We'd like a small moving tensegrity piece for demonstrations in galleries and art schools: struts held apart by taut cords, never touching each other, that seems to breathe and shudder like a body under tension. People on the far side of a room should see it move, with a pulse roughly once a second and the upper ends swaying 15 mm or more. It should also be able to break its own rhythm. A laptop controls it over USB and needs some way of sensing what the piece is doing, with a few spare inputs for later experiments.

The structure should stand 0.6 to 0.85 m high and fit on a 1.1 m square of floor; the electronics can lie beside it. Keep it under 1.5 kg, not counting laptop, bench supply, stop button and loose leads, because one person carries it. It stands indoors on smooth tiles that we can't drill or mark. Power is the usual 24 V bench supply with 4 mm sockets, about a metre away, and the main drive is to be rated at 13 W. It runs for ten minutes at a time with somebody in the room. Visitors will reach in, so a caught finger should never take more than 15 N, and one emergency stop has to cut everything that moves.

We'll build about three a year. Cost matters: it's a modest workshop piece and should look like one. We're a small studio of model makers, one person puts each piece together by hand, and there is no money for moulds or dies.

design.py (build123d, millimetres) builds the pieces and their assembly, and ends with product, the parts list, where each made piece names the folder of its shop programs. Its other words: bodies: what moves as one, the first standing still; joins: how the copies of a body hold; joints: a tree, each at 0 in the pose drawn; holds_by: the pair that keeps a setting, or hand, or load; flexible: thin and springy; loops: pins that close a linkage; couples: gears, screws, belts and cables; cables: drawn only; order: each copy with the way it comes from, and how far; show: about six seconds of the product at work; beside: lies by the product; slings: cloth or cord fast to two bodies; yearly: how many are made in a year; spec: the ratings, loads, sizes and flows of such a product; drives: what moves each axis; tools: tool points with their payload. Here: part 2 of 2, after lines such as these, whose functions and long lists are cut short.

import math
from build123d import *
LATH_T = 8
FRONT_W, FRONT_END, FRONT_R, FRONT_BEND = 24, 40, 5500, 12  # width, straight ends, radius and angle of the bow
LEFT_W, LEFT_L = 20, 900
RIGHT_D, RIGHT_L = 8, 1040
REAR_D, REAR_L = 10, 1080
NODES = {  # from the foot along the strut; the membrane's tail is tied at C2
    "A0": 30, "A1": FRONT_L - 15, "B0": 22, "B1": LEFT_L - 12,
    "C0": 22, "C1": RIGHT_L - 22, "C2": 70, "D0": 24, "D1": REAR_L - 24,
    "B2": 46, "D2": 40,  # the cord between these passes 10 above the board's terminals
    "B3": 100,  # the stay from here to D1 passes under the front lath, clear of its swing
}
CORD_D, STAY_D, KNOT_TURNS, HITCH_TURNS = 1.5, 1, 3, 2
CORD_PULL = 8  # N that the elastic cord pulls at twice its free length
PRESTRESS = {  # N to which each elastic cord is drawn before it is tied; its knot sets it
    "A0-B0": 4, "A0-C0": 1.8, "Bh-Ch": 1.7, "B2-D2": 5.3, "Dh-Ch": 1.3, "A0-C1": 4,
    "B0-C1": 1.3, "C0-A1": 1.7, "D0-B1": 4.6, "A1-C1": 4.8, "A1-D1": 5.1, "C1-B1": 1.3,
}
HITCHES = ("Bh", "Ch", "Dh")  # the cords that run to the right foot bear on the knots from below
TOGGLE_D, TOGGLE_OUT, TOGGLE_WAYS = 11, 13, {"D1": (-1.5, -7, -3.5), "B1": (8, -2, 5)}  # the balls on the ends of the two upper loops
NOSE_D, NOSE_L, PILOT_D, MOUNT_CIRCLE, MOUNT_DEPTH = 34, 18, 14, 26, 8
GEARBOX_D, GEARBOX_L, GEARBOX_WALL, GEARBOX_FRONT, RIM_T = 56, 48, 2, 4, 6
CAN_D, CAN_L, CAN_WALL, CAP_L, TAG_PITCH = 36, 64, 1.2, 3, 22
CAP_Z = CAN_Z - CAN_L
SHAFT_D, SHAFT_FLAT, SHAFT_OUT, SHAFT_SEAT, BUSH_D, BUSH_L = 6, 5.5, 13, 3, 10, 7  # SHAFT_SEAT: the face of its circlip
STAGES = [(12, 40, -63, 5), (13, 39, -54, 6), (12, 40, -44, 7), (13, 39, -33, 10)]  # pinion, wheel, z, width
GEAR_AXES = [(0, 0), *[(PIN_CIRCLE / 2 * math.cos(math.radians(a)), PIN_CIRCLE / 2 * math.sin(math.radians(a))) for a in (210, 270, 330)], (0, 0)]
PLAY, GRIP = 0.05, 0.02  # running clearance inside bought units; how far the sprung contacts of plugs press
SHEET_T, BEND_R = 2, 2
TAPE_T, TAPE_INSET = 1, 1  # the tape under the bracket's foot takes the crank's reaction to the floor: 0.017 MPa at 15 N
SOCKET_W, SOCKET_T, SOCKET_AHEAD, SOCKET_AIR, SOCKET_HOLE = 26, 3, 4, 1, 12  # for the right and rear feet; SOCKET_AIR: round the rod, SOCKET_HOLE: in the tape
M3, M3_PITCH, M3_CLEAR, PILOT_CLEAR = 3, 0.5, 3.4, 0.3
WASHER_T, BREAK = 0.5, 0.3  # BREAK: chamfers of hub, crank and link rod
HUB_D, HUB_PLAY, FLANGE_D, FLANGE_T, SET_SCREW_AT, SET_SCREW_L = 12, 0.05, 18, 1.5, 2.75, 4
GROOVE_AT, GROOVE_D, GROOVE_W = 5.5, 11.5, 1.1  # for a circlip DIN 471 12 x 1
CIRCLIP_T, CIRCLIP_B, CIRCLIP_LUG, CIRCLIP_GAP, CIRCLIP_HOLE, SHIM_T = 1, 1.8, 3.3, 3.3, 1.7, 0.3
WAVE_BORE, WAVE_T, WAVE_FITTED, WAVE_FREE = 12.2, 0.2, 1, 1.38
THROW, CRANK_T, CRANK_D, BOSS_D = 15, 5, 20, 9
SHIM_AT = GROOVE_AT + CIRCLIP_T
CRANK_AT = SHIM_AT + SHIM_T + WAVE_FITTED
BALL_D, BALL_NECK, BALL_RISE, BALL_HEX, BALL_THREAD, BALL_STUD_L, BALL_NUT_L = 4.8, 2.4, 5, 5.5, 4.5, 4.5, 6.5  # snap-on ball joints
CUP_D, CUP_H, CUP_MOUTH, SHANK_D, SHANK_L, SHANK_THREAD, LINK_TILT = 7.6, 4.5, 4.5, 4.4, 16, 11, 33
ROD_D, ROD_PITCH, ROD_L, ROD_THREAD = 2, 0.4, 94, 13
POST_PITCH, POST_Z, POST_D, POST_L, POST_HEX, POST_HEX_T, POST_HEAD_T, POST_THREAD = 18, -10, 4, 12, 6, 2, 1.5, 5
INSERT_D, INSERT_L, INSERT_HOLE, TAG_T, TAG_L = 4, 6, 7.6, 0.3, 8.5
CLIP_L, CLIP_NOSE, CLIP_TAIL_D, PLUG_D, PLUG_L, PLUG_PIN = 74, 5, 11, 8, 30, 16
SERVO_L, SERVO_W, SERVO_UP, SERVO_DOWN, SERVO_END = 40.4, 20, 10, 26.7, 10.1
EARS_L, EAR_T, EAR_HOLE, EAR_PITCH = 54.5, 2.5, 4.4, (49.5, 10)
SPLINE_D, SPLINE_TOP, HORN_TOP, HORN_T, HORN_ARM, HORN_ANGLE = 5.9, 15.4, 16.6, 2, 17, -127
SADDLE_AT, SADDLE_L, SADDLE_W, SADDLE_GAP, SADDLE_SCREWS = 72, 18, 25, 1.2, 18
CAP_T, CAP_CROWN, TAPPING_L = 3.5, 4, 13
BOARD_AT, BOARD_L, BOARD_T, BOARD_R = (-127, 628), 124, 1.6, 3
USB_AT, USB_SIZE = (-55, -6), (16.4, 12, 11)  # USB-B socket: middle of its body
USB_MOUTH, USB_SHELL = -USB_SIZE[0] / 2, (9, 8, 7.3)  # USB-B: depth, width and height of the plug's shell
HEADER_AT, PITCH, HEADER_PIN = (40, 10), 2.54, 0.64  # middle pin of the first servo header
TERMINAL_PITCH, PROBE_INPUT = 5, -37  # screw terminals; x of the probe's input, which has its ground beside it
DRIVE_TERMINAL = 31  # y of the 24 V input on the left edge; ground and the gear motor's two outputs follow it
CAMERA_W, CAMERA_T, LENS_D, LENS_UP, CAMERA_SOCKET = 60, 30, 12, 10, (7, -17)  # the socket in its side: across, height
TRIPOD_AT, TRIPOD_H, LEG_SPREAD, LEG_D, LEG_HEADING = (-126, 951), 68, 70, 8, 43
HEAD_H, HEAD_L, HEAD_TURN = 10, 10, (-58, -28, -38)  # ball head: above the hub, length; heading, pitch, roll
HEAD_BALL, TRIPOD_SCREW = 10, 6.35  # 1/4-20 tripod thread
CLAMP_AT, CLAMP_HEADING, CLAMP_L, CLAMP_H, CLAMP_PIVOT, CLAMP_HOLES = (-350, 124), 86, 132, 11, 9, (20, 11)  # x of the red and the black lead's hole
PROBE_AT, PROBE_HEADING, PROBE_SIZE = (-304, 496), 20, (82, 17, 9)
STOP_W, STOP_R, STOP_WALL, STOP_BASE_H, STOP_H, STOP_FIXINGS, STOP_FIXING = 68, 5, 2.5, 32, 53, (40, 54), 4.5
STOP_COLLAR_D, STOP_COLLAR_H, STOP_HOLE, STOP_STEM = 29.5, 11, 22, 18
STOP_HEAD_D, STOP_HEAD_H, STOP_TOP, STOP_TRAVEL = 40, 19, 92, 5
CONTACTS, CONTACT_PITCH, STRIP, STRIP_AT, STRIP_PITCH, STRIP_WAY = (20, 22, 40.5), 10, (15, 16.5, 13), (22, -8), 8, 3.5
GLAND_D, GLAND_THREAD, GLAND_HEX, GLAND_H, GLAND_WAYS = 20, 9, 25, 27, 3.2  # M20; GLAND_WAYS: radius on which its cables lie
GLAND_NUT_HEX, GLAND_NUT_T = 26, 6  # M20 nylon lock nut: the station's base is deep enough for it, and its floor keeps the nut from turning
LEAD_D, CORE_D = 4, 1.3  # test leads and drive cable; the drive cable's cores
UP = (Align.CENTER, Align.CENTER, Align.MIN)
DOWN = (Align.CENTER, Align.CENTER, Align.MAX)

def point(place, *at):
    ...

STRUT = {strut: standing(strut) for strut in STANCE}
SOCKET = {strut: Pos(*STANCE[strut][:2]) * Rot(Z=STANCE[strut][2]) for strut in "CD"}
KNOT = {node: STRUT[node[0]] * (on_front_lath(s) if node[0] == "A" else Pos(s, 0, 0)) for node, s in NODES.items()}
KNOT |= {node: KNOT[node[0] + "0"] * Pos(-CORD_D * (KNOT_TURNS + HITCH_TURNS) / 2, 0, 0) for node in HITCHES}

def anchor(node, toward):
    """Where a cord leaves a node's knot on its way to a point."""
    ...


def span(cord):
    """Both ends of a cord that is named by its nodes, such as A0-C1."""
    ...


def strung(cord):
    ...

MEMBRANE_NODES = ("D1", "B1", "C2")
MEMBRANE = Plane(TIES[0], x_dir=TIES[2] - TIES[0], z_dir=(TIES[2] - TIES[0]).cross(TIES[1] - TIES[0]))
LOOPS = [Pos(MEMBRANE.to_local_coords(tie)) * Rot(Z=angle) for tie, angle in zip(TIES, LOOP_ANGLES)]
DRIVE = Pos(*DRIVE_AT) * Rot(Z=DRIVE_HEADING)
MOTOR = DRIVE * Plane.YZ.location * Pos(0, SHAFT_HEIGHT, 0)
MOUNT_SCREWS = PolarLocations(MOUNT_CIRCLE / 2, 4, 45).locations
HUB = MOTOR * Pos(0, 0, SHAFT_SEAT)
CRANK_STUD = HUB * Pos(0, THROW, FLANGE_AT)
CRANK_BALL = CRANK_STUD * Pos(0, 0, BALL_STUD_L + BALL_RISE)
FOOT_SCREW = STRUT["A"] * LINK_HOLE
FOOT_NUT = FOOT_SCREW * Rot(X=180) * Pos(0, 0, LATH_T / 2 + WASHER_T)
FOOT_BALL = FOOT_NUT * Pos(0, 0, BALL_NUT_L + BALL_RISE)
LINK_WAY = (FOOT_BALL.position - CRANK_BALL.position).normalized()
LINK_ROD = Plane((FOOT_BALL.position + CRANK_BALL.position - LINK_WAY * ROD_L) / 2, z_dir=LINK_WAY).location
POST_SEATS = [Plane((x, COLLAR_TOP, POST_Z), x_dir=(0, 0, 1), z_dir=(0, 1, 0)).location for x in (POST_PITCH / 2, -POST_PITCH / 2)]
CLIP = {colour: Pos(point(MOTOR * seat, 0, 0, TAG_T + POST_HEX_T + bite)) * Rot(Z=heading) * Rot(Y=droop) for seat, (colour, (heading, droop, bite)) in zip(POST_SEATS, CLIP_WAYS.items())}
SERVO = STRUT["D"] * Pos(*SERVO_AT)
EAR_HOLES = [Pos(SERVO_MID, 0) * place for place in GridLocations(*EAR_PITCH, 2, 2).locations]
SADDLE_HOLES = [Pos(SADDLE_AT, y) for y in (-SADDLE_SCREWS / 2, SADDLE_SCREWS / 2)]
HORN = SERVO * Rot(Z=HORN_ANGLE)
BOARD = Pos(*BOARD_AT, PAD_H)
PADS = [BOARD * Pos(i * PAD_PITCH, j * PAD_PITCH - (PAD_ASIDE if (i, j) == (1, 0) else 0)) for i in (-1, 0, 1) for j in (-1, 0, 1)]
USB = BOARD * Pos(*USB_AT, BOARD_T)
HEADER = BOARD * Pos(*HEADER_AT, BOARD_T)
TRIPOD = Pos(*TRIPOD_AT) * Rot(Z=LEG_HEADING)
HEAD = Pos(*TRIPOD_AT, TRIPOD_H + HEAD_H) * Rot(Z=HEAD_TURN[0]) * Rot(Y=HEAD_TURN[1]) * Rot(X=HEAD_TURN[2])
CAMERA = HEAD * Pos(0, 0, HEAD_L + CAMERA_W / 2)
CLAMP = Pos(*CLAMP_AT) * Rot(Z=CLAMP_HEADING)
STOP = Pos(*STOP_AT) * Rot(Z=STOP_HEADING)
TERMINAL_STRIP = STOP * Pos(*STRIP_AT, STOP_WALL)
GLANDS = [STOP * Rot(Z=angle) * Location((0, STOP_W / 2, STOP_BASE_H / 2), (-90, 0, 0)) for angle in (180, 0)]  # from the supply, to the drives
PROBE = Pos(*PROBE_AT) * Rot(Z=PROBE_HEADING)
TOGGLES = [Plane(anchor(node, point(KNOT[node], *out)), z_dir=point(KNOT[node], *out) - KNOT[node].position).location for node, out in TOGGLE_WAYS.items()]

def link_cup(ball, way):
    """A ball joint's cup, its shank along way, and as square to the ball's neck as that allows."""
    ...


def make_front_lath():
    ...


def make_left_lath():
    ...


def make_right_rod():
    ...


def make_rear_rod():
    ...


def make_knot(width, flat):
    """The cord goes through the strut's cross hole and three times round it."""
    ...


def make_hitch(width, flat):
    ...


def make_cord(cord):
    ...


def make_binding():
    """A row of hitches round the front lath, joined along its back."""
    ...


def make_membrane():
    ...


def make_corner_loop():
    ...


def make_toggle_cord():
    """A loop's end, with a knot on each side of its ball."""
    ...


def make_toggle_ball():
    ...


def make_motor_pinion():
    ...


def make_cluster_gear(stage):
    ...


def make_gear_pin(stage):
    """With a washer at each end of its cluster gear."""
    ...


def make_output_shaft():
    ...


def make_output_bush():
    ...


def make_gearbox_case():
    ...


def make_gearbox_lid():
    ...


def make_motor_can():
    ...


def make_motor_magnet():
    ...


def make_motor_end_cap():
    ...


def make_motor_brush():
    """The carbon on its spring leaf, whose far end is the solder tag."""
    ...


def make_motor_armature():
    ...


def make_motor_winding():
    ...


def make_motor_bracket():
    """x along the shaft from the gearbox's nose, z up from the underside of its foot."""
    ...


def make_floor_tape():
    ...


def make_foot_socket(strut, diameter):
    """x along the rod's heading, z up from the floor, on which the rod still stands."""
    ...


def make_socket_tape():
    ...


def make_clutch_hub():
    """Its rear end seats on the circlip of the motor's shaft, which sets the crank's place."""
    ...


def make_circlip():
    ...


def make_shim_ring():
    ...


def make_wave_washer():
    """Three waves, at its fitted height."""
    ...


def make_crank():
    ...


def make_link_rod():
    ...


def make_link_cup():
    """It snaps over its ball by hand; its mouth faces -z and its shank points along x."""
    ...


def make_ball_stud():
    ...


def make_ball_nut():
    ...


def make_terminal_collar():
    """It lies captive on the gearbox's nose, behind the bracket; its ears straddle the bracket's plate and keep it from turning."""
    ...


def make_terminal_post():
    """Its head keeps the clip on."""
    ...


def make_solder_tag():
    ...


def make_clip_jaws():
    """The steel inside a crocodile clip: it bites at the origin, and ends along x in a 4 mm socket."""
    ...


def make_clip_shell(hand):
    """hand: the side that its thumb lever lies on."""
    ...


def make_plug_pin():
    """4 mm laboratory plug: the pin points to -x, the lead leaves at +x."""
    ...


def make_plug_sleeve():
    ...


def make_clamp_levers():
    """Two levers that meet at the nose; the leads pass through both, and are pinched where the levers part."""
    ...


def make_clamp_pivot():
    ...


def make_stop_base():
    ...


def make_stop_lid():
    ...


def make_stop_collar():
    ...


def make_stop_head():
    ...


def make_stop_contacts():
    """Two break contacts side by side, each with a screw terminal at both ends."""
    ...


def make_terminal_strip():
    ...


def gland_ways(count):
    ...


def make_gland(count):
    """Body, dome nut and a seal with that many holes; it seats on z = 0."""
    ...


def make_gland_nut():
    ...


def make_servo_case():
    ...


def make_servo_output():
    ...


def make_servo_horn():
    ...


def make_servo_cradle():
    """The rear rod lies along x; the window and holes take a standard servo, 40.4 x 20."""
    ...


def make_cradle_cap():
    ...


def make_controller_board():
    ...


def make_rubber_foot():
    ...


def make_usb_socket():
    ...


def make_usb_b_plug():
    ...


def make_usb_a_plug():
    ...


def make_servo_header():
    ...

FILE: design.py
def make_servo_plug():
    with BuildPart() as plug:
        Box(3 * PITCH, PITCH, 14, align=UP)
        chamfer(plug.edges().filter_by(Axis.Z).group_by(Axis.Y)[0], 0.6)  # its key
        with GridLocations(PITCH, 0, 3, 1):
            Box(HEADER_PIN - GRIP, HEADER_PIN - GRIP, 7, align=UP, mode=Mode.SUBTRACT)
    return plug.part


def make_sensor_probe():
    with BuildPart() as probe:
        Box(*PROBE_SIZE, align=UP)
        fillet(probe.edges().filter_by(Axis.X), 3)
        chamfer(probe.edges().filter_by(Plane.YZ), 1)
    return probe.part


def make_tripod():
    with BuildPart() as tripod:
        with Locations((0, 0, TRIPOD_H - 8)):
            Cylinder(9, 9, align=UP)
        with Locations((0, 0, TRIPOD_H + HEAD_H)):
            Cylinder(2.5, HEAD_H, align=DOWN)
            Sphere(HEAD_BALL / 2)
        drop = TRIPOD_H - LEG_D
        with PolarLocations(LEG_SPREAD, 3):
            with Locations(Location((0, 0, LEG_D / 2), (0, -math.degrees(math.atan2(LEG_SPREAD - 3, drop)), 0))):
                Sphere(LEG_D / 2)
                Cylinder(LEG_D / 2 - 0.3, math.hypot(LEG_SPREAD - 3, drop), align=UP)
    return tripod.part


def make_tripod_head():
    with BuildPart() as head:
        with Locations((0, 0, HEAD_L)):
            Cylinder(8, HEAD_L + 3, align=DOWN)
        with Locations(HEAD.inverse() * Pos(HEAD.position)):
            Cylinder(2.7, HEAD_H, align=DOWN, mode=Mode.SUBTRACT)  # notch for the ball's neck
        with Locations((0, 0, HEAD_L)):
            Cylinder(TRIPOD_SCREW / 2, 5, align=UP)  # 1/4-20 tripod screw
        with Locations(Location((0, -6, HEAD_L / 2), (90, 0, 0))):
            Cylinder(4.5, 12, align=UP)  # lock knob
        Sphere(HEAD_BALL / 2 + PLAY, mode=Mode.SUBTRACT)
    return head.part


def make_camera_body():
    """It looks along x."""
    with BuildPart() as body:
        Box(CAMERA_T, CAMERA_W, CAMERA_W)
        fillet(body.edges().filter_by(Axis.X), 9)
        fillet(body.edges().filter_by(Plane.YZ), 3)
        with Locations((0, 0, -CAMERA_W / 2)):
            Cylinder(TRIPOD_SCREW / 2, 7, align=UP, mode=Mode.SUBTRACT)  # 1/4-20 tripod socket
        with Locations(Location((CAMERA_T / 2, 0, LENS_UP), (0, 90, 0))):
            Cylinder(LENS_D / 2, 8, align=DOWN, mode=Mode.SUBTRACT)
        with Locations(Location((0, -CAMERA_W / 2, CAMERA_SOCKET[1]), (90, 0, 0))):
            Hole(CAMERA_SOCKET[0] / 2, 8)
    return body.part


def make_camera_lens():
    with BuildPart() as lens:
        with Locations(Location((CAMERA_T / 2 + 2, 0, LENS_UP), (0, 90, 0))):
            Cylinder(LENS_D / 2, 10, align=DOWN)
            Cone(1.5, LENS_D / 2 - 1.5, 2, align=DOWN, mode=Mode.SUBTRACT)
    return lens.part


def make_camera_lamp():
    with BuildPart() as lamp:
        with BuildSketch(Plane.XZ.offset(CAMERA_W / 2)):
            with Locations((0, 7)):
                RectangleRounded(CAMERA_T - 8, 26, 5)
        extrude(amount=1.5)
    return lamp.part


# ================================================================ standard fasteners, M3
def make_button_screw(length):
    with BuildPart() as screw:
        Cylinder(2.85, 1.65, align=UP)
        fillet(screw.edges().group_by(Axis.Z)[-1], 1.35)
        Cylinder(M3 / 2, length, align=DOWN)
        with BuildSketch(Plane.XY.offset(1.65)):
            RegularPolygon(1, 6, major_radius=False)
        extrude(amount=-1.1, mode=Mode.SUBTRACT)
    return screw.part


def make_set_screw():
    with BuildPart() as screw:
        Cylinder(M3 / 2, SET_SCREW_L, align=DOWN)
        chamfer(screw.edges().group_by(Axis.Z)[0], 0.35)
        with BuildSketch():
            RegularPolygon(0.75, 6, major_radius=False)
        extrude(amount=-1.5, mode=Mode.SUBTRACT)
    return screw.part


def make_tapping_screw():
    with BuildPart() as screw:
        Cylinder(2.75, 2.4, align=UP)
        fillet(screw.edges().group_by(Axis.Z)[-1], 1)
        Cylinder(1.45, TAPPING_L - 2.3, align=DOWN)
        with Locations((0, 0, -TAPPING_L)):
            Cone(0.3, 1.45, 2.3, align=UP)
        with Locations((0, 0, 2.4)):
            Box(3, 0.6, 2, mode=Mode.SUBTRACT)
            Box(0.6, 3, 2, mode=Mode.SUBTRACT)
    return screw.part


def make_washer():
    with BuildPart() as washer:
        Cylinder(3.5, WASHER_T, align=UP)
        Hole(1.6)
    return washer.part


def make_insert():
    with BuildPart() as insert:
        Cylinder(INSERT_D / 2, INSERT_L, align=DOWN)
        Hole(M3 / 2)
    return insert.part


SUPPLY_PLUGS = [Pos(x, 850, PLUG_D / 2) * Rot(Z=-100) for x in (-1175, -1150)]  # red, black
LAPTOP_PLUGS = [Pos(*at, 4) * Rot(Z=205) for at in ((-340, 1462), (-349, 1481))]  # board, camera

if __name__ == "__main__":
    front_knot, left_knot = make_knot(FRONT_W, True), make_knot(LEFT_W, True)
    right_knot, rear_knot = make_knot(RIGHT_D, False), make_knot(REAR_D, False)
    loop, toggle, bush, magnet, brush = make_corner_loop(), make_toggle_ball(), make_output_bush(), make_motor_magnet(), make_motor_brush()
    cup, post, tag, insert = make_link_cup(), make_terminal_post(), make_solder_tag(), make_insert()
    jaws, pin, sleeve, foot, usb_a = make_clip_jaws(), make_plug_pin(), make_plug_sleeve(), make_rubber_foot(), make_usb_a_plug()
    short_screw, tapping, washer, gland_nut = make_button_screw(8), make_tapping_screw(), make_washer(), make_gland_nut()
    socket_tape = make_socket_tape()
    red_plugs = [CLIP["red"] * Pos(CLIP_L, 0, 0), SUPPLY_PLUGS[0]]
    black_plugs = [CLIP["black"] * Pos(CLIP_L, 0, 0), SUPPLY_PLUGS[1]]
    assembly = Compound(children=[
        STRUT["A"] * make_front_lath(),  # Front lath-1
        STRUT["B"] * make_left_lath(),  # Left lath-1
        STRUT["C"] * make_right_rod(),  # Right rod-1
        STRUT["D"] * make_rear_rod(),  # Rear rod-1
        *[KNOT[node] * front_knot for node in ("A0", "A1")],  # Front knot
        *[KNOT[node] * left_knot for node in ("B0", "B1", "B2", "B3")],  # Left knot
        *[KNOT[node] * right_knot for node in ("C0", "C1", "C2")],  # Right knot
        *[KNOT[node] * rear_knot for node in ("D0", "D1", "D2")],  # Rear knot
        KNOT["Bh"] * make_hitch(LEFT_W, True),  # Left hitch-1
        KNOT["Ch"] * make_hitch(RIGHT_D, False),  # Right hitch-1
        KNOT["Dh"] * make_hitch(REAR_D, False),  # Rear hitch-1
        strung("A0-B0") * make_cord("A0-B0"),  # Floor cord AB-1
        strung("A0-C0") * make_cord("A0-C0"),  # Floor cord AC-1
        strung("Bh-Ch") * make_cord("Bh-Ch"),  # Floor cord BC-1
        strung("B2-D2") * make_cord("B2-D2"),  # Floor cord BD-1
        strung("Dh-Ch") * make_cord("Dh-Ch"),  # Floor cord DC-1
        strung("A0-C1") * make_cord("A0-C1"),  # Side cord AC-1
        strung("B0-C1") * make_cord("B0-C1"),  # Side cord BC-1
        strung("C0-A1") * make_cord("C0-A1"),  # Side cord CA-1
        strung("D0-B1") * make_cord("D0-B1"),  # Side cord DB-1
        strung("A1-C1") * make_cord("A1-C1"),  # Top cord AC-1
        strung("A1-D1") * make_cord("A1-D1"),  # Top cord AD-1
        strung("C1-B1") * make_cord("C1-B1"),  # Top cord CB-1
        STRUT["A"] * make_binding(),  # Binding-1
        MEMBRANE.location * make_membrane(),  # Membrane-1
        *[MEMBRANE.location * place * loop for place in LOOPS],  # Corner loop
        *[place * make_toggle_cord() for place in TOGGLES],  # Toggle cord
        *[place * Pos(0, 0, TOGGLE_OUT) * toggle for place in TOGGLES],  # Toggle ball
        MOTOR * make_gearbox_case(),  # Gearbox case-1
        MOTOR * make_gearbox_lid(),  # Gearbox lid-1
        *[MOTOR * Pos(0, 0, z) * bush for z in (SHEET_T - BUSH_L, -NOSE_L - GEARBOX_FRONT)],  # Output bush
        MOTOR * make_output_shaft(),  # Output shaft-1
        MOTOR * Pos(*GEAR_AXES[1]) * make_gear_pin(0),  # First gear pin-1
        MOTOR * Pos(*GEAR_AXES[2]) * make_gear_pin(1),  # Second gear pin-1
        MOTOR * Pos(*GEAR_AXES[3]) * make_gear_pin(2),  # Third gear pin-1
        MOTOR * Pos(*GEAR_AXES[1]) * make_cluster_gear(0),  # First gear-1
        MOTOR * Pos(*GEAR_AXES[2]) * make_cluster_gear(1),  # Second gear-1
        MOTOR * Pos(*GEAR_AXES[3]) * make_cluster_gear(2),  # Third gear-1
        MOTOR * make_motor_pinion(),  # Motor pinion-1
        MOTOR * make_motor_can(),  # Motor can-1
        *[MOTOR * Rot(Z=angle) * magnet for angle in (-65, 115)],  # Motor magnet
        MOTOR * make_motor_armature(),  # Motor armature-1
        MOTOR * make_motor_winding(),  # Motor winding-1
        MOTOR * make_motor_end_cap(),  # Motor end cap-1
        *[MOTOR * Rot(Z=angle) * brush for angle in (0, 180)],  # Motor brush
        DRIVE * Pos(0, 0, TAPE_T) * make_motor_bracket(),  # Motor bracket-1
        DRIVE * make_floor_tape(),  # Floor tape-1
        SOCKET["C"] * make_foot_socket("C", RIGHT_D),  # Right socket-1
        SOCKET["D"] * make_foot_socket("D", REAR_D),  # Rear socket-1
        *[place * socket_tape for place in SOCKET.values()],  # Socket tape
        *[MOTOR * place * Pos(0, 0, SHEET_T) * short_screw for place in MOUNT_SCREWS],  # Bracket screw
        HUB * make_clutch_hub(),  # Clutch hub-1
        HUB * Location((0, SHAFT_FLAT - SHAFT_D / 2 + SET_SCREW_L, SET_SCREW_AT), (-90, 0, 0)) * make_set_screw(),  # Set screw-1
        HUB * Pos(0, 0, GROOVE_AT) * make_circlip(),  # Circlip-1
        HUB * Pos(0, 0, SHIM_AT) * make_shim_ring(),  # Shim ring-1
        HUB * Pos(0, 0, SHIM_AT + SHIM_T) * make_wave_washer(),  # Wave washer-1
        HUB * Pos(0, 0, CRANK_AT) * make_crank(),  # Crank-1
        CRANK_STUD * make_ball_stud(),  # Ball stud-1
        *[link_cup(*end) * cup for end in ((CRANK_BALL, LINK_WAY), (FOOT_BALL, -LINK_WAY))],  # Ball cup
        LINK_ROD * make_link_rod(),  # Link rod-1
        FOOT_NUT * make_ball_nut(),  # Ball nut-1
        FOOT_SCREW * Pos(0, 0, LATH_T / 2 + WASHER_T) * make_button_screw(12),  # Foot screw-1
        *[FOOT_SCREW * Pos(0, 0, z) * washer for z in (LATH_T / 2, -LATH_T / 2 - WASHER_T)],  # Washer
        MOTOR * make_terminal_collar(),  # Terminal collar-1
        *[MOTOR * seat * insert for seat in POST_SEATS],  # Insert
        *[MOTOR * seat * tag for seat in POST_SEATS],  # Solder tag
        *[MOTOR * seat * Pos(0, 0, TAG_T) * post for seat in POST_SEATS],  # Terminal post
        *[place * jaws for place in CLIP.values()],  # Clip jaws
        CLIP["red"] * make_clip_shell(1),  # Red clip shell-1
        CLIP["black"] * Rot(X=180) * make_clip_shell(-1),  # Black clip shell-1
        *[place * pin for place in red_plugs + black_plugs],  # Plug pin
        *[place * sleeve for place in red_plugs],  # Red plug sleeve
        *[place * sleeve for place in black_plugs],  # Black plug sleeve
        CLAMP * make_clamp_levers(),  # Lead clamp-1
        CLAMP * make_clamp_pivot(),  # Lead clamp pivot-1
        STOP * make_stop_base(),  # Stop base-1
        STOP * make_stop_lid(),  # Stop lid-1
        STOP * make_stop_collar(),  # Stop collar-1
        STOP * make_stop_head(),  # Stop button-1
        STOP * make_stop_contacts(),  # Stop contacts-1
        TERMINAL_STRIP * make_terminal_strip(),  # Terminal strip-1
        GLANDS[0] * make_gland(2),  # Supply gland-1
        GLANDS[1] * make_gland(3),  # Drive gland-1
        *[place * Pos(0, 0, -STOP_WALL) * gland_nut for place in GLANDS],  # Gland nut
        STRUT["D"] * make_servo_cradle(),  # Servo cradle-1
        STRUT["D"] * make_cradle_cap(),  # Cradle cap-1
        SERVO * make_servo_case(),  # Servo case-1
        SERVO * make_servo_output(),  # Servo output-1
        HORN * make_servo_horn(),  # Servo horn-1
        *[SERVO * place * Pos(0, 0, EAR_T) * washer for place in EAR_HOLES],  # Washer
        *[SERVO * place * Pos(0, 0, EAR_T + WASHER_T) * tapping for place in EAR_HOLES],  # Tapping screw
        *[STRUT["D"] * place * Pos(0, 0, SADDLE_GAP / 2 + CAP_T) * tapping for place in SADDLE_HOLES],  # Tapping screw
        BOARD * make_controller_board(),  # Controller board-1
        *[place * foot for place in PADS],  # Rubber foot
        USB * make_usb_socket(),  # USB socket-1
        USB * Pos(USB_MOUTH, 0, USB_SIZE[2] / 2) * make_usb_b_plug(),  # USB B plug-1
        *[place * usb_a for place in LAPTOP_PLUGS],  # USB A plug
        HEADER * make_servo_header(),  # Servo header-1
        HEADER * Pos(0, 0, PITCH) * make_servo_plug(),  # Servo plug-1
        PROBE * make_sensor_probe(),  # Sensor probe-1
        TRIPOD * make_tripod(),  # Tripod-1
        HEAD * make_tripod_head(),  # Tripod head-1
        CAMERA * make_camera_body(),  # Camera body-1
        CAMERA * make_camera_lens(),  # Camera lens-1
        CAMERA * make_camera_lamp(),  # Camera lamp-1
    ])

# ================================================================ product
CORDS = {
    "Floor cord AB": "A0-B0", "Floor cord AC": "A0-C0", "Floor cord BC": "Bh-Ch", "Floor cord BD": "B2-D2", "Floor cord DC": "Dh-Ch",
    "Side cord AC": "A0-C1", "Side cord BC": "B0-C1", "Side cord CA": "C0-A1", "Side cord DB": "D0-B1",
    "Top cord AC": "A1-C1", "Top cord AD": "A1-D1", "Top cord CB": "C1-B1",
}
# The stays and the servo's cord are braided polyester, which doesn't stretch: the first and the servo's carry 4 to 5 N, the others 1.2 to 1.6 N.
STAYS = ("A0-D1", "B3-D1", "D1-C1", "D1-Ch", "B1-D1")  # the last lies along the membrane's top edge
STRUTS = {"A": "Front lath", "B": "Left lath", "C": "Right rod", "D": "Rear rod"}
KNOTS = {node: f"{STRUTS[node[0]].split()[0]} knot-{int(node[1]) + 1}" for node in NODES}
KNOTS |= {node: f"{STRUTS[node[0]].split()[0]} hitch-1" for node in HITCHES}
BODY = {node: STRUTS[node[0]].lower() for node in KNOTS} | {"A0": "front knot"}  # the front lath nods in the knot at its foot
PALE = "#ddd5b4 fabric"
GEAR_MOTOR = "spur gearbox motor 56 mm, 24 V, 13 W, 100:1, 52 rpm, 0.59 N m"
SERVO_UNIT = "RC servo 40 x 20 mm with potentiometer, at 5 V: 0.83 A, 0.33 N m"
STOP_UNIT, CLAMP_UNIT = f"emergency stop station 68 x 68, {STOP_BASE_H} mm base, 40 mm head, turn to release, 2 NC, 24 V 3 A", "sprung lead clamp 132 mm, for two 4 mm leads"
CLIP_UNIT, PLUG_UNIT = "crocodile clip, insulated 80 mm, with 4 mm socket, 10 A", "4 mm laboratory plug, 10 A"


def copies(name, count):
    return [f"{name}-{k + 1}" for k in range(count)]


def bought(name, material, finish, grams, **more):
    return {"bought": name, "material": material, "finish": finish, "grams": grams, **more}


def elastic(length, finish=PALE, fitted=""):
    return bought(f"braided elastic cord {CORD_D} mm, {length:.0f} mm of it{fitted}", "rubber", finish, round(length / 500, 1), flexible=True)


def stretched(cord, finish):
    """An elastic cord is shorter than its span, so that it pulls."""
    a, b = span(cord)
    length = (b - a).length
    return elastic(length / (1 + PRESTRESS[cord] / CORD_PULL), finish, f" between the knots, stretched to {length:.0f} mm by {PRESTRESS[cord]} N")


def thread(start, end, male=False, d=M3, pitch=M3_PITCH):
    return {"male": male, "d": d, "pitch": pitch, "from": start, "to": end}


def way(place, *direction):
    return point(place, *direction) - place.position


def leaving(body, place, at, direction):
    """A cable's point and direction, both given in a piece's own coordinates."""
    return [body, point(place, *at), way(place, *direction)]


def laid(start, points, end):
    """A cable from one terminal over the floor to another."""
    row = [start[1], *map(Vector, points), end[1]]
    return [start, *[["floor", p, (after - before).normalized()] for before, p, after in zip(row, row[1:], row[2:])], end]


def taut(bodies, a, b, d):
    return {"d": d, "finish": PALE, "through": [[body, at, (b - a).normalized()] for body, at in zip(bodies, (a, b))]}


def tail(node, direction):
    """The loose end of a knot."""
    start = anchor(node, KNOT[node].position + Vector(direction))
    return taut([BODY[node]] * 2, start, start + Vector(direction), CORD_D)


def motor_lead(side, finish, points):
    """From a brush's tag to the post on the other side: the plus lead comes from above, the minus lead from below."""
    start = leaving("floor", MOTOR, (-side * TAG_PITCH / 2, 0, CAP_Z - CAP_L - 6), (0, -0.5, -1))
    end = leaving("floor", MOTOR * POST_SEATS[side < 0], (TAG_L, 0, TAG_T * (side > 0)), (0, 0, -side))
    return {"d": 1.6, "finish": finish, "through": laid(start, [point(MOTOR, *p) for p in points], end)}


def through_clamp(x):
    """A motor lead's way through both levers."""
    return [leaving("floor", CLAMP, (x, y, CLAMP_H / 2), (0, 1, 0)) for y in (-14, 14)]


def through_gland(k, hole, inward):
    """A cable's way through one hole of the supply's or the drives' gland."""
    x, y, _ = gland_ways(k + 2)[hole].position
    return [leaving("floor", GLANDS[k], (x, y, z), (0, 0, -inward)) for z in (GLAND_H + 1, -STOP_WALL)[::inward]]


def stop_contact(pole, side):
    return leaving("floor", STOP, (pole * CONTACT_PITCH / 2, side * (CONTACTS[1] / 2 - 4), STOP_BASE_H / 2), (0, -side, 0))


def strip_way(pole, side, depth=6):
    return leaving("floor", TERMINAL_STRIP, (pole * STRIP_PITCH / 2, side * (STRIP[1] / 2 - depth), STRIP_WAY), (0, -side, 0))


def test_lead(colour, *through):
    return {"d": LEAD_D, "finish": {"red": "#d8302a rubber", "black": "black rubber"}[colour], "through": list(through)}


def clip_lead(colour, x, hole, pole, near, far):
    """From a clip's plug through the lead clamp to the terminal strip."""
    clamp, gland = through_clamp(x), through_gland(1, hole, 1)
    plug = leaving("floor", CLIP[colour], (CLIP_L + PLUG_L - 2, 0, 0), (1, 0, 0))
    mouth = strip_way(pole, 1, 0)
    past_contacts = ["floor", (gland[1][1] + mouth[1]) / 2, way(STOP, 1, -0.3, -0.4)]
    return test_lead(colour, *laid(plug, on_floor(LEAD_D, near), clamp[0]), *laid(clamp[1], on_floor(LEAD_D, far), gland[0]), gland[1], past_contacts, mouth, strip_way(pole, 1))


def supply_lead(colour, k, points):
    gland = through_gland(0, k, 1)
    plug = leaving("floor", SUPPLY_PLUGS[k], (PLUG_L - 2, 0, 0), (1, 0, 0))
    return test_lead(colour, *laid(plug, on_floor(LEAD_D, points), gland[0]), gland[1], stop_contact(1 - 2 * k, -1))


def core(colour, *through):
    return {"d": CORE_D, "finish": colour + " plastic", "through": list(through)}


def sway(name, on, moves, a, b, reach, **more):
    """A strut's swing about the line from one knot to another."""
    return {"name": name, "type": "hinge", "on": on, "moves": moves, "at": KNOT[a].position, "axis": (KNOT[b].position - KNOT[a].position).normalized(), "range": [-reach, reach], **more}


def on_floor(d, points):
    return [(p[0], p[1], p[2] if len(p) > 2 else d / 2) for p in points]


def rigging(body):
    """A body's knots and the cords that start from them."""
    return [knot for node, knot in KNOTS.items() if BODY[node] == body] + [name + "-1" for name, cord in CORDS.items() if BODY[cord[:2]] == body]


def put(names, direction, travel):
    return {"put": names, "from": direction, "travel": travel}


def tied(names):
    return {"put": names, "in_place": "tied"}


ABOVE = (0, 0, 1)
HORN_EYE = point(HORN, HORN_ARM, 0, HORN_TOP + CORD_D / 2)
PROBE_FORK = leaving("floor", BOARD, (PROBE_INPUT + TERMINAL_PITCH / 2, -BOARD_L / 2 - 14, 0), (0.2, 1, 0.1))  # where its lead parts into two cores
DRIVE_FORK = leaving("floor", BOARD, (-BOARD_L / 2 - 26, DRIVE_TERMINAL - 1.5 * TERMINAL_PITCH, BOARD_T + 2), (1, -0.1, 0))  # where the drive cable's sheath ends
STOP_FORK = through_gland(1, 0, 1)[1]  # and where it ends in the stop station
CORE_COLOURS = ("brown", "blue", "yellow", "white")  # 24 V, ground, and the gear motor's two
EAR_WASHERS = copies("Washer", 6)[2:]
SHAFT_WAY = way(MOTOR, 0, 0, 1)
GEAR_BODIES = ["rotor", "first gear", "second gear", "third gear", "hub"]
GEAR_COPIES = ["Motor pinion-1", "First gear-1", "Second gear-1", "Third gear-1", "Output shaft-1"]
GEAR_MOTOR_COPIES = [
    "Gearbox case-1", "Gearbox lid-1", *copies("Output bush", 2), "First gear pin-1", "Second gear pin-1", "Third gear pin-1", *GEAR_COPIES,
    "Motor can-1", *copies("Motor magnet", 2), "Motor armature-1", "Motor winding-1", "Motor end cap-1", *copies("Motor brush", 2),
]

product = {
    "name": "Tensegrity robot",
    "yearly": 3,
    "pieces": {
        "Front lath": {"folder": "front_lath", "material": "maple", "finish": "maple"},
        "Left lath": {"folder": "left_lath", "material": "pine", "finish": "pine"},
        "Right rod": {"folder": "right_rod", "material": "beech", "finish": "beech"},
        "Rear rod": {"folder": "rear_rod", "material": "beech", "finish": "beech"},
        "Membrane": {"folder": "membrane", "material": "fabric", "finish": "#d6c5be fabric", "flexible": True},  # translucent polyester voile
        "Motor bracket": {"folder": "motor_bracket", "material": "aluminium 5052-H32", "finish": "aluminium"},
        "Clutch hub": {"folder": "clutch_hub", "material": "stainless steel 303", "finish": "stainless steel", "threads": [thread((0, HUB_D / 2, SET_SCREW_AT), (0, SHAFT_D / 2, SET_SCREW_AT))]},
        "Crank": {"folder": "crank", "material": "brass C360", "finish": "brass", "threads": [thread((0, THROW, 0), (0, THROW, CRANK_T))]},
        "Link rod": {"folder": "link_rod", "material": "alloy steel 42CrMo4", "finish": "blackened steel", "threads": [thread((0, 0, end), (0, 0, abs(end - ROD_THREAD)), True, ROD_D, ROD_PITCH) for end in (0, ROD_L)]},
        "Terminal collar": {"folder": "terminal_collar", "material": "PETG", "finish": "black plastic"},
        "Servo cradle": {"folder": "servo_cradle", "material": "PETG", "finish": "black plastic"},
        "Cradle cap": {"folder": "cradle_cap", "material": "PETG", "finish": "black plastic"},
        "Right socket": {"folder": "right_socket", "material": "PETG", "finish": "black plastic"},
        "Rear socket": {"folder": "rear_socket", "material": "PETG", "finish": "black plastic"},
        "Controller board": {"folder": "controller_board", "material": "FR4", "finish": "dark green plastic"},
        **{name: stretched(cord, "#77777a fabric" if cord in ("Dh-Ch", "D0-B1") else PALE) for name, cord in CORDS.items()},
        "Front knot": elastic(220), "Left knot": elastic(195), "Right knot": elastic(100), "Rear knot": elastic(120),
        "Left hitch": elastic(125), "Right hitch": elastic(60), "Rear hitch": elastic(75),
        "Binding": bought("waxed twine 1.5 mm", "twine", "#6b4a2a fabric", 1, flexible=True),
        "Corner loop": bought("elastic loop 2.5 mm", "rubber", "#3a2c24 rubber", 0.3, flexible=True),
        "Toggle cord": bought("elastic cord 2.5 mm, 25 mm of it", "rubber", "#3a2c24 rubber", 0.1, flexible=True),
        "Toggle ball": bought("toggle ball 11 mm, for 2.5 mm cord", "PP", "#3a2c24 plastic", 0.6),
        "Gearbox case": bought(GEAR_MOTOR, "aluminium", "#c9c8bc paint", 105, threads=[thread(p.position, p.position - Vector(0, 0, MOUNT_DEPTH)) for p in MOUNT_SCREWS]),
        "Gearbox lid": bought(GEAR_MOTOR, "aluminium", "aluminium", 55),
        "Output bush": bought(GEAR_MOTOR, "sintered bronze", "bronze", 2.5),
        "Output shaft": bought(GEAR_MOTOR, "steel", "steel", 31),
        **{name + " gear pin": bought(GEAR_MOTOR, "steel", "steel", 2) for name in ("First", "Second", "Third")},
        "First gear": bought(GEAR_MOTOR, "phenolic laminate", "#8a5a32 plastic", 4),
        "Second gear": bought(GEAR_MOTOR, "steel", "steel", 15),
        "Third gear": bought(GEAR_MOTOR, "steel", "steel", 19),
        "Motor pinion": bought(GEAR_MOTOR, "bronze", "bronze", 1),
        "Motor can": bought(GEAR_MOTOR, "steel", "zinc steel", 80),
        "Motor magnet": bought(GEAR_MOTOR, "ferrite", "dark grey plastic", 29),
        "Motor armature": bought(GEAR_MOTOR, "steel", "steel", 66),
        "Motor winding": bought(GEAR_MOTOR, "copper", "copper", 32),
        "Motor end cap": bought(GEAR_MOTOR, "PA6-GF30", "grey plastic", 7),
        "Motor brush": bought(GEAR_MOTOR, "phosphor bronze", "brass", 0.6),
        "Circlip": bought("shaft circlip DIN 471 12 x 1, groove 11.5 x 1.1", "spring steel", "blackened steel", 0.5, flexible=True),
        "Shim ring": bought("shim ring DIN 988 12 x 18 x 0.3", "steel", "steel", 0.33),
        "Wave washer": bought(f"wave spring washer 12 x 18 x 0.2, for 12 mm shaft, 25 N at 0.8 mm, 16 N at {WAVE_FITTED} mm, free height {WAVE_FREE}", "spring steel", "blackened steel", 0.22, flexible=True),
        "Ball stud": bought("ball stud 4.8 mm, M3, with thread lock", "steel", "nickel", 1.7, threads=[thread((0, 0, 0), (0, 0, -BALL_THREAD), True)]),
        "Ball nut": bought("ball nut 4.8 mm, M3", "steel", "nickel", 1.6, threads=[thread((0, 0, 0), (0, 0, BALL_THREAD))]),
        "Ball cup": bought(f"snap-on ball cup 4.8 mm, tilts {LINK_TILT} degrees each way, for an M2 rod", "PA6", "black plastic", 0.3, flexible=True, threads=[thread((SHANK_L, 0, 0), (SHANK_L - SHANK_THREAD, 0, 0), False, ROD_D, ROD_PITCH)]),
        "Terminal post": bought("turret terminal 4 x 12, with M3 stud", "brass", "brass", 2.4, threads=[thread((0, 0, 0), (0, 0, -POST_THREAD), True)]),
        "Floor tape": bought("double-sided acrylic foam tape, clear, removable, 24 x 1 mm", "foam", "clear", 1),
        "Socket tape": bought(f"double-sided acrylic foam tape, clear, removable, 24 x 1 mm, 24 mm of it with a {SOCKET_HOLE} mm hole", "foam", "clear", 0.4),
        "Solder tag": bought("flat solder lug with a 3.2 mm eye", "brass", "tin", 0.1),
        "Clip jaws": bought(CLIP_UNIT, "steel", "nickel", 9),
        "Red clip shell": bought(CLIP_UNIT, "PA6", "#d8302a plastic", 12),
        "Black clip shell": bought(CLIP_UNIT, "PA6", "black plastic", 12),

        "Plug pin": bought(PLUG_UNIT, "brass", "nickel", 4),
        "Red plug sleeve": bought(PLUG_UNIT, "PVC", "#d8302a plastic", 1.3),
        "Black plug sleeve": bought(PLUG_UNIT, "PVC", "black plastic", 1.3),
        "Lead clamp": bought(CLAMP_UNIT, "PP", "#e85a28 plastic", 18),
        "Lead clamp pivot": bought(CLAMP_UNIT, "PA6", "black plastic", 2),
        "Stop base": bought(STOP_UNIT, "ABS", "grey plastic", 41),
        "Stop lid": bought(STOP_UNIT, "ABS", "yellow plastic", 40),
        "Stop collar": bought(STOP_UNIT, "PA6", "black plastic", 14),
        "Stop button": bought(STOP_UNIT, "PA6", "red plastic", 14),
        "Stop contacts": bought(STOP_UNIT, "PA6", "dark grey plastic", 30),
        "Terminal strip": bought("terminal strip, 2 poles, 2.5 mm2, 450 V, 24 A", "PA6", "white plastic", 4.5),
        **{name + " gland": bought(f"cable gland M20, seal for {count} x 4 mm", "PA6", "grey plastic", 9, threads=[thread((0, 0, 0), (0, 0, -GLAND_THREAD), True, GLAND_D, 1.5)]) for name, count in (("Supply", 2), ("Drive", 3))},
        "Gland nut": bought("gland lock nut M20", "PA6", "grey plastic", 2, threads=[thread((0, 0, 0), (0, 0, -GLAND_NUT_T), False, GLAND_D, 1.5)]),
        "Servo case": bought(SERVO_UNIT, "PA6-GF30", "black plastic", 38.8),
        "Servo output": bought(SERVO_UNIT, "brass", "brass", 1.2),
        "Servo horn": bought(SERVO_UNIT, "acetal (POM)", "white plastic", 1),
        "Servo header": bought("pin header 1 x 3, 2.54 mm, 3 A", "brass", "black plastic", 0.2),
        "Servo plug": bought("servo plug, 3 poles, 2.54 mm, 3 A", "PBT", "black plastic", 0.5),
        "USB socket": bought("USB-B socket, through-hole, 1.5 A", "brass", "nickel", 3),
        "USB B plug": bought("moulded USB-B plug on its cable, 2 A", "PVC", "black plastic", 7),
        "USB A plug": bought("moulded USB-A plug on its cable, 2 A", "PVC", "light grey plastic", 6),
        "Sensor probe": bought("vibration sensor, piezo, potted, with lead", "ABS", "#b82828 plastic", 14),
        "Tripod": bought("table tripod with ball head", "ABS", "white plastic", 20),
        "Tripod head": bought("table tripod with ball head", "ABS", "#d8302a plastic", 5, threads=[thread((0, 0, HEAD_L), (0, 0, HEAD_L + 5), True, TRIPOD_SCREW, 1.27)]),
        "Camera body": bought("USB camera 640 x 480, 5 V 1 W", "PC", "#dedbd8 plastic", 55, threads=[thread((0, 0, -CAMERA_W / 2), (0, 0, 7 - CAMERA_W / 2), False, TRIPOD_SCREW, 1.27)]),
        "Camera lens": bought("USB camera 640 x 480, 5 V 1 W", "glass", "black plastic", 4),
        "Camera lamp": bought("USB camera 640 x 480, 5 V 1 W", "PC", "#ff9a9a plastic", 1),
        "Bracket screw": {"bought": "ISO7380 M3x8, with thread lock"}, "Foot screw": {"bought": "ISO7380 M3x12, with thread lock", "finish": "zinc steel"},
        "Set screw": {"bought": "ISO4026 M3x4, with thread lock"}, "Tapping screw": {"bought": "TAPPING 2.9x13"},
        "Washer": {"bought": "ISO7089 M3"}, "Insert": {"bought": "INSERT M3x6"}, "Rubber foot": {"bought": "FOOT 10x3"},
    },
    "bodies": {
        "floor": ["Motor bracket-1"],
        "rotor": ["Motor armature-1", "Motor winding-1", "Motor pinion-1"],
        "first gear": ["First gear-1"], "second gear": ["Second gear-1"], "third gear": ["Third gear-1"],
        "hub": ["Output shaft-1", "Clutch hub-1", "Set screw-1", "Circlip-1", "Shim ring-1", "Wave washer-1"],
        "crank": ["Crank-1", "Ball stud-1"],
        "link": ["Link rod-1", *copies("Ball cup", 2)],
        "rear rod": ["Rear rod-1", *rigging("rear rod"), *copies("Corner loop", 2), "Toggle cord-1", "Toggle ball-1", "Membrane-1", "Servo cradle-1", "Cradle cap-1", "Servo case-1", *EAR_WASHERS, *copies("Tapping screw", 6)],
        "left lath": ["Left lath-1", *rigging("left lath"), "Toggle cord-2", "Toggle ball-2"],
        "right rod": ["Right rod-1", *rigging("right rod"), "Corner loop-3"],
        "front knot": rigging("front knot"),
        "front lath": ["Front lath-1", *rigging("front lath"), "Binding-1", "Ball nut-1", "Foot screw-1", *copies("Washer", 2)],
        "stop button": ["Stop button-1"],
        "horn": ["Servo output-1", "Servo horn-1"],
    },
    "joins": [
        *[[knot, STRUTS[node[0]] + "-1", "tie"] for node, knot in KNOTS.items()],
        *[[name + "-1", KNOTS[node], "tie"] for name, cord in CORDS.items() for node in cord.split("-")],
        *[[loop, KNOTS[node], "tie"] for loop, node in zip(copies("Corner loop", 3), MEMBRANE_NODES)],
        *[[loop, "Membrane-1", "sew"] for loop in copies("Corner loop", 3)],
        *[[end, KNOTS[node], "tie"] for end, node in zip(copies("Toggle cord", 2), TOGGLE_WAYS)],
        ["Binding-1", "Front lath-1", "tie"],
        ["Floor tape-1", "Motor bracket-1", "glue"],  # its other face sticks to the floor, as under the sockets
        *[[tape, socket, "glue"] for tape, socket in zip(copies("Socket tape", 2), ("Right socket-1", "Rear socket-1"))],
        ["Terminal strip-1", "Stop base-1", "glue"],
        *[[insert, "Terminal collar-1", "press"] for insert in copies("Insert", 2)],  # knurled, and set with heat
        *[[jaws, post, "clamp"] for jaws, post in zip(copies("Clip jaws", 2), copies("Terminal post", 2))],
        ["Plug pin-1", "Clip jaws-1", "press"], ["Plug pin-3", "Clip jaws-2", "press"],  # sprung contacts, pulled out by hand
        ["Servo cradle-1", "Rear rod-1", "clamp"], ["Cradle cap-1", "Rear rod-1", "clamp"],
        *[[foot, "Controller board-1", "glue"] for foot in copies("Rubber foot", 9)],
        ["USB socket-1", "Controller board-1", "solder"], ["Servo header-1", "Controller board-1", "solder"],
        ["USB B plug-1", "USB socket-1", "press"], ["Servo plug-1", "Servo header-1", "press"],  # sprung contacts too
    ],
    "joints": [
        *[{"name": body, "type": "hinge", "on": "floor", "moves": body, "at": point(MOTOR, *axis, STAGES[min(k, 3)][2]), "axis": SHAFT_WAY} for k, (body, axis) in enumerate(zip(GEAR_BODIES, GEAR_AXES))],
        {"name": "clutch", "type": "hinge", "on": "hub", "moves": "crank", "at": point(HUB, 0, 0, CRANK_AT + CRANK_T / 2), "axis": SHAFT_WAY, "holds_by": ["Wave washer-1", "Crank-1"]},
        {"name": "link", "type": "ball", "on": "crank", "moves": "link", "at": CRANK_BALL.position, "axis": SHAFT_WAY, "range": {"tilt": [-LINK_TILT, LINK_TILT], "lean": [-LINK_TILT, LINK_TILT]}},
        # The struts have no hinges: they float in their cords. The right and rear feet rock in their sockets, bear three quarters
        # of the weight and stay put, so the frame rocks about the line between them. The other struts swing about the taut lines
        # to the rear rod's tip, while their feet slide; so no stay changes its length. The net's give is left out
        sway("rear rod", "floor", "rear rod", "Dh", "Ch", 2),
        sway("right rod", "rear rod", "right rod", "Ch", "D1", 0.4, flexes="Floor cord DC-1"),
        sway("left lath", "rear rod", "left lath", "B1", "D1", 0.9, flexes=KNOTS["B1"]),
        sway("front lath", "rear rod", "front knot", "D1", "A1", 2.4),
        sway("nod", "front knot", "front lath", "A0", "C0", 1.7, flexes=KNOTS["A0"]),
        # The controller keeps the servo within this range of its 180 degrees: near the end of those, the cord would cross the horn's screw.
        {"name": "servo", "type": "hinge", "on": "rear rod", "moves": "horn", "at": point(SERVO, 0, 0, SERVO_UP), "axis": way(SERVO, 0, 0, 1), "range": [-60, 60]},
        {"name": "stop", "type": "slide", "on": "floor", "moves": "stop button", "at": point(STOP, 0, 0, STOP_H + STOP_COLLAR_H), "axis": (0, 0, -1), "range": [0, STOP_TRAVEL], "holds_by": ["Stop collar-1", "Stop button-1"]},
    ],
    "loops": [{"between": ["link", "front lath"], "type": "ball", "at": FOOT_BALL.position, "axis": way(FOOT_BALL, 0, 0, 1)}],
    "couples": [
        *[{"follows": GEAR_BODIES[k], "drive": GEAR_BODIES[k + 1], "ratio": -STAGES[k][1] / STAGES[k][0], "between": GEAR_COPIES[k:k + 2]} for k in (3, 2, 1, 0)],
        # The stays and the servo's cord pass each pull on, and the elastic cords pull back. These ratios keep the sliding feet on the floor.
        {"follows": "rear rod", "drive": "front lath", "ratio": 0.83, "cable": True},
        {"follows": "right rod", "drive": "rear rod", "ratio": -0.18, "cable": True},
        {"follows": "left lath", "drive": "rear rod", "ratio": -0.45, "cable": True},
        {"follows": "nod", "drive": "servo", "ratio": 0.027, "cable": True},
    ],
    "slings": [
        *[[name + "-1", BODY[cord[:2]], BODY[cord[3:]]] for name, cord in CORDS.items() if BODY[cord[:2]] != BODY[cord[3:]]],
        ["Corner loop-2", "rear rod", "left lath"], ["Membrane-1", "rear rod", "right rod"],
    ],
    "drives": [
        {"joint": "hub", "by": ["Motor can-1", "Motor armature-1"], "rated": 0.59, "peak": 1.8, "speed": 312},  # at the gearbox's shaft; the clutch passes 0.065 N m of it
        {"joint": "servo", "by": ["Servo case-1", "Servo output-1"], "rated": 0.11, "peak": 0.13, "speed": 260},  # the board's limiter sets the peak
    ],
    "tools": [{"on": "Front lath-1", "at": KNOT["A1"].position, "payload_kg": 0}],  # the highest tip: it carries no tool or load
    # 24 V, 1.25 A at most, bench supply: red and black leads, both poles through the emergency stop, drive cable (4 x 0.25 mm2, 3 A), the board's J5,
    # its 1.1 A resetting fuse and reverse diode. The stop cuts this rail, and so both drives; the controller senses it, and waits for a new start.
    # Gear motor, 0.13 A in use: H-bridge on that rail with a fixed limit of 0.85 A (1.8 N m), J5, drive cable, terminal strip in the stop station,
    # red and black leads, clips, posts, yellow and black wires. The clutch slips at 0.15 A, so the motor can't be stalled.
    # 5 V, 2 A, converter on that rail: header J3 drives the servo (limited to 0.32 A) through the brown lead; it has its own potentiometer.
    # 5 V, 0.05 A of the port's 0.5 A, laptop: black USB cable, the controller alone, with 6 uF on VBUS.
    # 5 V, 0.2 A, laptop: white USB cable, camera.
    # The vibration probe's lead goes to input IN7 and ground on the board's J10. The board's other inputs and outputs are spare.
    "cables": [
        *[taut([BODY[cord[:2]], BODY[cord[3:]]], *span(cord), STAY_D) for cord in STAYS],
        taut(["horn", "front lath"], HORN_EYE, anchor("A1", HORN_EYE), CORD_D),
        tail("A0", (-38, 8, 42)), tail("D1", (5, 10, 32)), tail("C1", (8, -4, -26)), tail("A1", (14, 0, 10)),
        {"d": CORD_D, "finish": "black fabric", "through": [["front lath", at, direction] for at, direction in (
            (anchor("A0", Vector(-4, 12, 0)), (-0.3, 0.3, -0.9)), ((-12, -4, 2), (-0.3, -0.9, 0)), ((-9, -26, 1), (0.6, -0.8, 0)), ((7, -43, 1), (0.9, 0.1, 0)), ((11, -30, 1), (0.4, 0.9, 0)), ((28, -2, 1), (0.6, 0.8, 0)))]},
        {"d": CORD_D, "finish": "#c8b43c fabric", "through": [["front lath", at, direction] for at, direction in (((28, -2, 1), (0.6, 0.8, 0)), ((54, 46, 1), (0.4, 0.9, 0)))]},
        taut(["floor"] * 2, Vector(-66, -95, STAY_D / 2), Vector(-56, -139, STAY_D / 2), STAY_D),
        motor_lead(1, "yellow plastic", [(-2, -16, -151), (10, -27.5, -128), (15, -28.5, -72), (7, -29.1, -50), (-8, -29.1, -34), (-25, -18, -25), (-30, 4, -23), (-22, 22, -23), (-11, 32, -21), (-1, 36, -15), (3, 35, -4)]),
        motor_lead(-1, "black plastic", [(16, -16, -150), (20, -27, -125), (24, -27, -64), (29, -15, -27), (28, 2, -8), (20, 12, -1.5), (0, 20, -1.5)]),
        clip_lead("red", CLAMP_HOLES[0], 1, -1, [(-45, 62, 48), (-88, 92, 8), (-144, 147), (-214, 205), (-269, 182), (-310, 150, 4)],
                  [(-395, 165), (-432, 218), (-473, 252), (-509, 254, 6), (-558, 303), (-605, 389, 6), (-665, 406), (-752, 435), (-792, 488), (-817, 572, 6), (-881, 636), (-965, 675, 8)]),
        clip_lead("black", CLAMP_HOLES[1], 2, 1, [(-195, -159, 3), (-228, -138), (-278, -101), (-328, -74), (-351, -37), (-348, 20), (-329, 65), (-318, 114, 4)],
                  [(-398, 148), (-432, 174), (-479, 190), (-517, 250), (-549, 324), (-569, 360), (-647, 391), (-719, 418), (-762, 496), (-825, 578), (-873, 593), (-925, 625), (-975, 668, 8)]),
        supply_lead("red", 0, [(-1193, 770), (-1190, 722, 8)]), supply_lead("black", 1, [(-1168, 770), (-1172, 732, 8)]),
        {"d": LEAD_D, "finish": "dark grey rubber", "through": [through_gland(1, 0, -1)[0], *laid(through_gland(1, 0, -1)[1], on_floor(LEAD_D, [(-985, 705, 4), (-955, 775), (-813, 930), (-622, 897), (-470, 880), (-425, 842, 7), (-350, 790), (-318, 735, 12), (-282, 682, 7), (-250, 660, 6)]), DRIVE_FORK)]},  # the drive cable
        *[core(colour, DRIVE_FORK, leaving("floor", BOARD, (1 - BOARD_L / 2, DRIVE_TERMINAL - k * TERMINAL_PITCH, BOARD_T + 4), (1, 0, 0))) for k, colour in enumerate(CORE_COLOURS)],
        *[core(colour, STOP_FORK, stop_contact(pole, 1)) for colour, pole in zip(CORE_COLOURS, (1, -1))],
        *[core(colour, STOP_FORK, *[leaving("floor", TERMINAL_STRIP, (pole * STRIP_PITCH / 2, y, STRIP[2] + z), d) for y, z, d in ((20, 4, (0.3, -1, 0.1)), (-8, 4, (0, -1, 0)), (-15, -3, (0, 0, -1)))], strip_way(pole, -1, 0), strip_way(pole, -1)) for colour, pole in zip(CORE_COLOURS[2:], (-1, 1))],
        {"d": 4, "finish": "black rubber", "through": laid(leaving("floor", USB, (USB_MOUTH - 30, 0, USB_SIZE[2] / 2), (-1, 0, 0)), on_floor(4, [(-250, 633, 7), (-294, 675), (-325, 745), (-315, 827), (-275, 909), (-238, 988), (-203, 1148), (-191, 1283), (-237, 1419), (-278, 1478)]), leaving("floor", LAPTOP_PLUGS[0], (-30, 0, 0), (1, 0, 0)))},
        {"d": 4, "finish": "white rubber", "through": laid(leaving("floor", CAMERA, (-CAMERA_T / 2, -10, -15), (-1, 0, 0)), on_floor(4, [(-165, 975, 65), (-180, 925, 18), (-183, 839), (-194, 797), (-244, 764), (-297, 736, 7), (-330, 742, 7), (-368, 760), (-438, 822), (-422, 863), (-360, 884), (-333, 948), (-366, 1021), (-425, 1075), (-460, 1105), (-445, 1132), (-382, 1152), (-304, 1212), (-200, 1280, 7), (-153, 1362), (-201, 1451), (-276, 1506)]), leaving("floor", LAPTOP_PLUGS[1], (-30, 0, 0), (1, 0, 0)))},
        {"d": 3, "finish": "black rubber", "through": laid(leaving("floor", PROBE, (PROBE_SIZE[0] / 2, 0, PROBE_SIZE[2] / 2), (1, 0, 0)), on_floor(3, [(-225, 519), (-187, 530)]), PROBE_FORK)},
        *[{"d": 1.2, "finish": "black plastic", "through": [PROBE_FORK, leaving("floor", BOARD, (x, 1 - BOARD_L / 2, BOARD_T + 4), (0, 1, 0))]} for x in (PROBE_INPUT, PROBE_INPUT + TERMINAL_PITCH)],
        {"d": 2, "finish": "#6a3020 plastic", "through": laid(leaving("rear rod", SERVO, (-SERVO_END, 0, 4 - SERVO_DOWN), (-1, 0, 0)), on_floor(2, [(-130, 796, 38), (-143, 788, 8), (-135, 752), (-100, 728), (-74, 704, 8), (-70, 675, 25), (-77, 650, 33)]), leaving("floor", HEADER, (0, 0, PITCH + 14), (0, 0, -1)))},
    ],
    "order": [
        {"group": "drive", "steps": [
            {"put": GEAR_MOTOR_COPIES},
            {"group": "collar", "steps": [
                {"put": ["Terminal collar-1"]},
                *[put(copies(name, 2), ABOVE, 20) for name in ("Insert", "Solder tag", "Terminal post")],
            ]},
            put(["@collar"], SHAFT_WAY, 40),
            put(["Motor bracket-1"], SHAFT_WAY, 25),
            put(copies("Bracket screw", 4), SHAFT_WAY, 35),
            {"group": "clutch", "steps": [  # stacked on the hub, which stands on its flange
                {"put": ["Clutch hub-1"]},
                *[put([name], -SHAFT_WAY, 20) for name in ("Crank-1", "Wave washer-1", "Shim ring-1", "Circlip-1")],
                put(["Ball stud-1"], SHAFT_WAY, 10),
            ]},
            put(["@clutch"], SHAFT_WAY, 30),
            put(["Set screw-1"], ABOVE, 20),
            put(["Floor tape-1"], (0, 0, -1), 10),
        ]},
        {"put": ["@drive"]},  # pressed on the floor before anything hangs on it
        {"group": "board", "steps": [
            {"put": ["Controller board-1"]},
            put(["USB socket-1", "Servo header-1"], ABOVE, 20),
            put(copies("Rubber foot", 9), (0, 0, -1), 10),
        ]},
        put(["@board"], ABOVE, 30),
        {"group": "frame", "steps": [
            {"group": "servo", "steps": [
                {"put": ["Servo cradle-1"]},
                put(["Servo case-1", "Servo output-1", "Servo horn-1"], way(SERVO, 0, 0, 1), 40),
                put(EAR_WASHERS, way(SERVO, 0, 0, 1), 20),
                put(copies("Tapping screw", 4), way(SERVO, 0, 0, 1), 25),
                put(["Rear rod-1"], way(SERVO, 0, 0, 1), 30),
                put(["Cradle cap-1"], way(SERVO, 0, 0, 1), 30),
                put(["Tapping screw-5", "Tapping screw-6"], way(SERVO, 0, 0, 1), 25),
            ]},
            {"group": "front lath", "steps": [
                {"put": ["Front lath-1"]},
                *[put([name], way(FOOT_SCREW, 0, 0, 1), 20) for name in ("Washer-1", "Foot screw-1")],
                *[put([name], way(FOOT_SCREW, 0, 0, -1), 20) for name in ("Washer-2", "Ball nut-1")],
            ]},
            {"put": ["@servo"]},
            *[put([name], way(STRUT[strut], 1, 0, 0), 1300) for strut, name in zip("BCA", ("Left lath-1", "Right rod-1", "@front lath"))],  # propped until all cords and stays are tied
            *[tied([KNOTS[node] for node in nodes]) for nodes in (NODES, HITCHES)],
            *[tied([name + "-1"]) for name in CORDS],
            put(["Membrane-1"], MEMBRANE.z_dir, 600),
            tied(copies("Corner loop", 3)),
            tied(["Binding-1"]),
            *[put([ball], way(place, 0, 0, 1), 15) for ball, place in zip(copies("Toggle ball", 2), TOGGLES)],
            tied(copies("Toggle cord", 2)),
        ]},
        {"group": "link", "steps": [
            {"put": ["Link rod-1"]},
            put(["Ball cup-1"], -LINK_WAY, 25), put(["Ball cup-2"], LINK_WAY, 25),
        ]},
        put(["@link"], SHAFT_WAY, 20),  # snaps on the crank's ball
        put(["@frame"], way(FOOT_SCREW, 0, 0, 1), 150),  # set down over the board; the foot's ball snaps into the link
        *[{"group": f"{name.lower()} socket", "steps": [{"put": [f"{name} socket-1"]}, put([tape], (0, 0, -1), 10)]} for name, tape in zip(("Right", "Rear"), copies("Socket tape", 2))],
        *[put([f"@{name} socket"], -way(STRUT[strut], 1, 0, 0), 20) for name, strut in (("right", "C"), ("rear", "D"))],  # slipped on each foot while it is lifted
        put(["Servo plug-1"], ABOVE, 20),
        put(["USB B plug-1"], (-1, 0, 0), 20),
        {"group": "camera", "steps": [
            {"put": ["Tripod-1", "Tripod head-1"]},
            put(["Camera body-1", "Camera lens-1", "Camera lamp-1"], way(HEAD, 0, 0, 1), 30),
        ]},
        put(["@camera"], (0, 1, 0), 200),
        {"group": "stop", "steps": [
            {"put": ["Stop base-1", "Stop contacts-1"]},
            *[put([name], way(place, 0, 0, 1), 20) for name, place in zip(("Supply gland-1", "Drive gland-1"), GLANDS)],
            *[put([name], way(place, 0, 0, -1), 8) for name, place in zip(copies("Gland nut", 2), GLANDS)],
            put(["Terminal strip-1"], ABOVE, 40),
            put(["Stop lid-1", "Stop collar-1", "Stop button-1"], ABOVE, 40),
        ]},
        put(["@stop"], ABOVE, 30),
        put(["Clip jaws-1", "Red clip shell-1"], way(CLIP["red"], 1, 0, 0), 15),
        put(["Clip jaws-2", "Black clip shell-1"], way(CLIP["black"], 1, 0, 0), 15),
        put(["Plug pin-1", "Red plug sleeve-1"], way(CLIP["red"], 1, 0, 0), 20),
        put(["Plug pin-3", "Black plug sleeve-1"], way(CLIP["black"], 1, 0, 0), 17),
        put(["Lead clamp-1", "Lead clamp pivot-1"], ABOVE, 30),
        put(["Plug pin-2", "Red plug sleeve-2"], ABOVE, 30),
        put(["Plug pin-4", "Black plug sleeve-2"], ABOVE, 30),
        put([*copies("USB A plug", 2), "Sensor probe-1"], ABOVE, 30),
    ],
    "show": [
        {"move": {"hub": 720, "clutch": 0}, "seconds": 2.4, "steady": True},
        {"move": {"servo": 60}, "seconds": 0.6},
        {"move": {"servo": -60}, "seconds": 0.9},
        {"move": {"hub": 1080, "clutch": 0, "servo": 60}, "seconds": 1.2, "steady": True},
        {"move": {"hub": 1440, "clutch": 0, "servo": 0}, "seconds": 1.2, "steady": True},
    ],
    "beside": ["Lead clamp-1", "Lead clamp pivot-1", "Right socket-1", "Rear socket-1", *copies("Socket tape", 2)],
    "spec": {"grams": 1300, "volts": 24, "watts": 13},
}
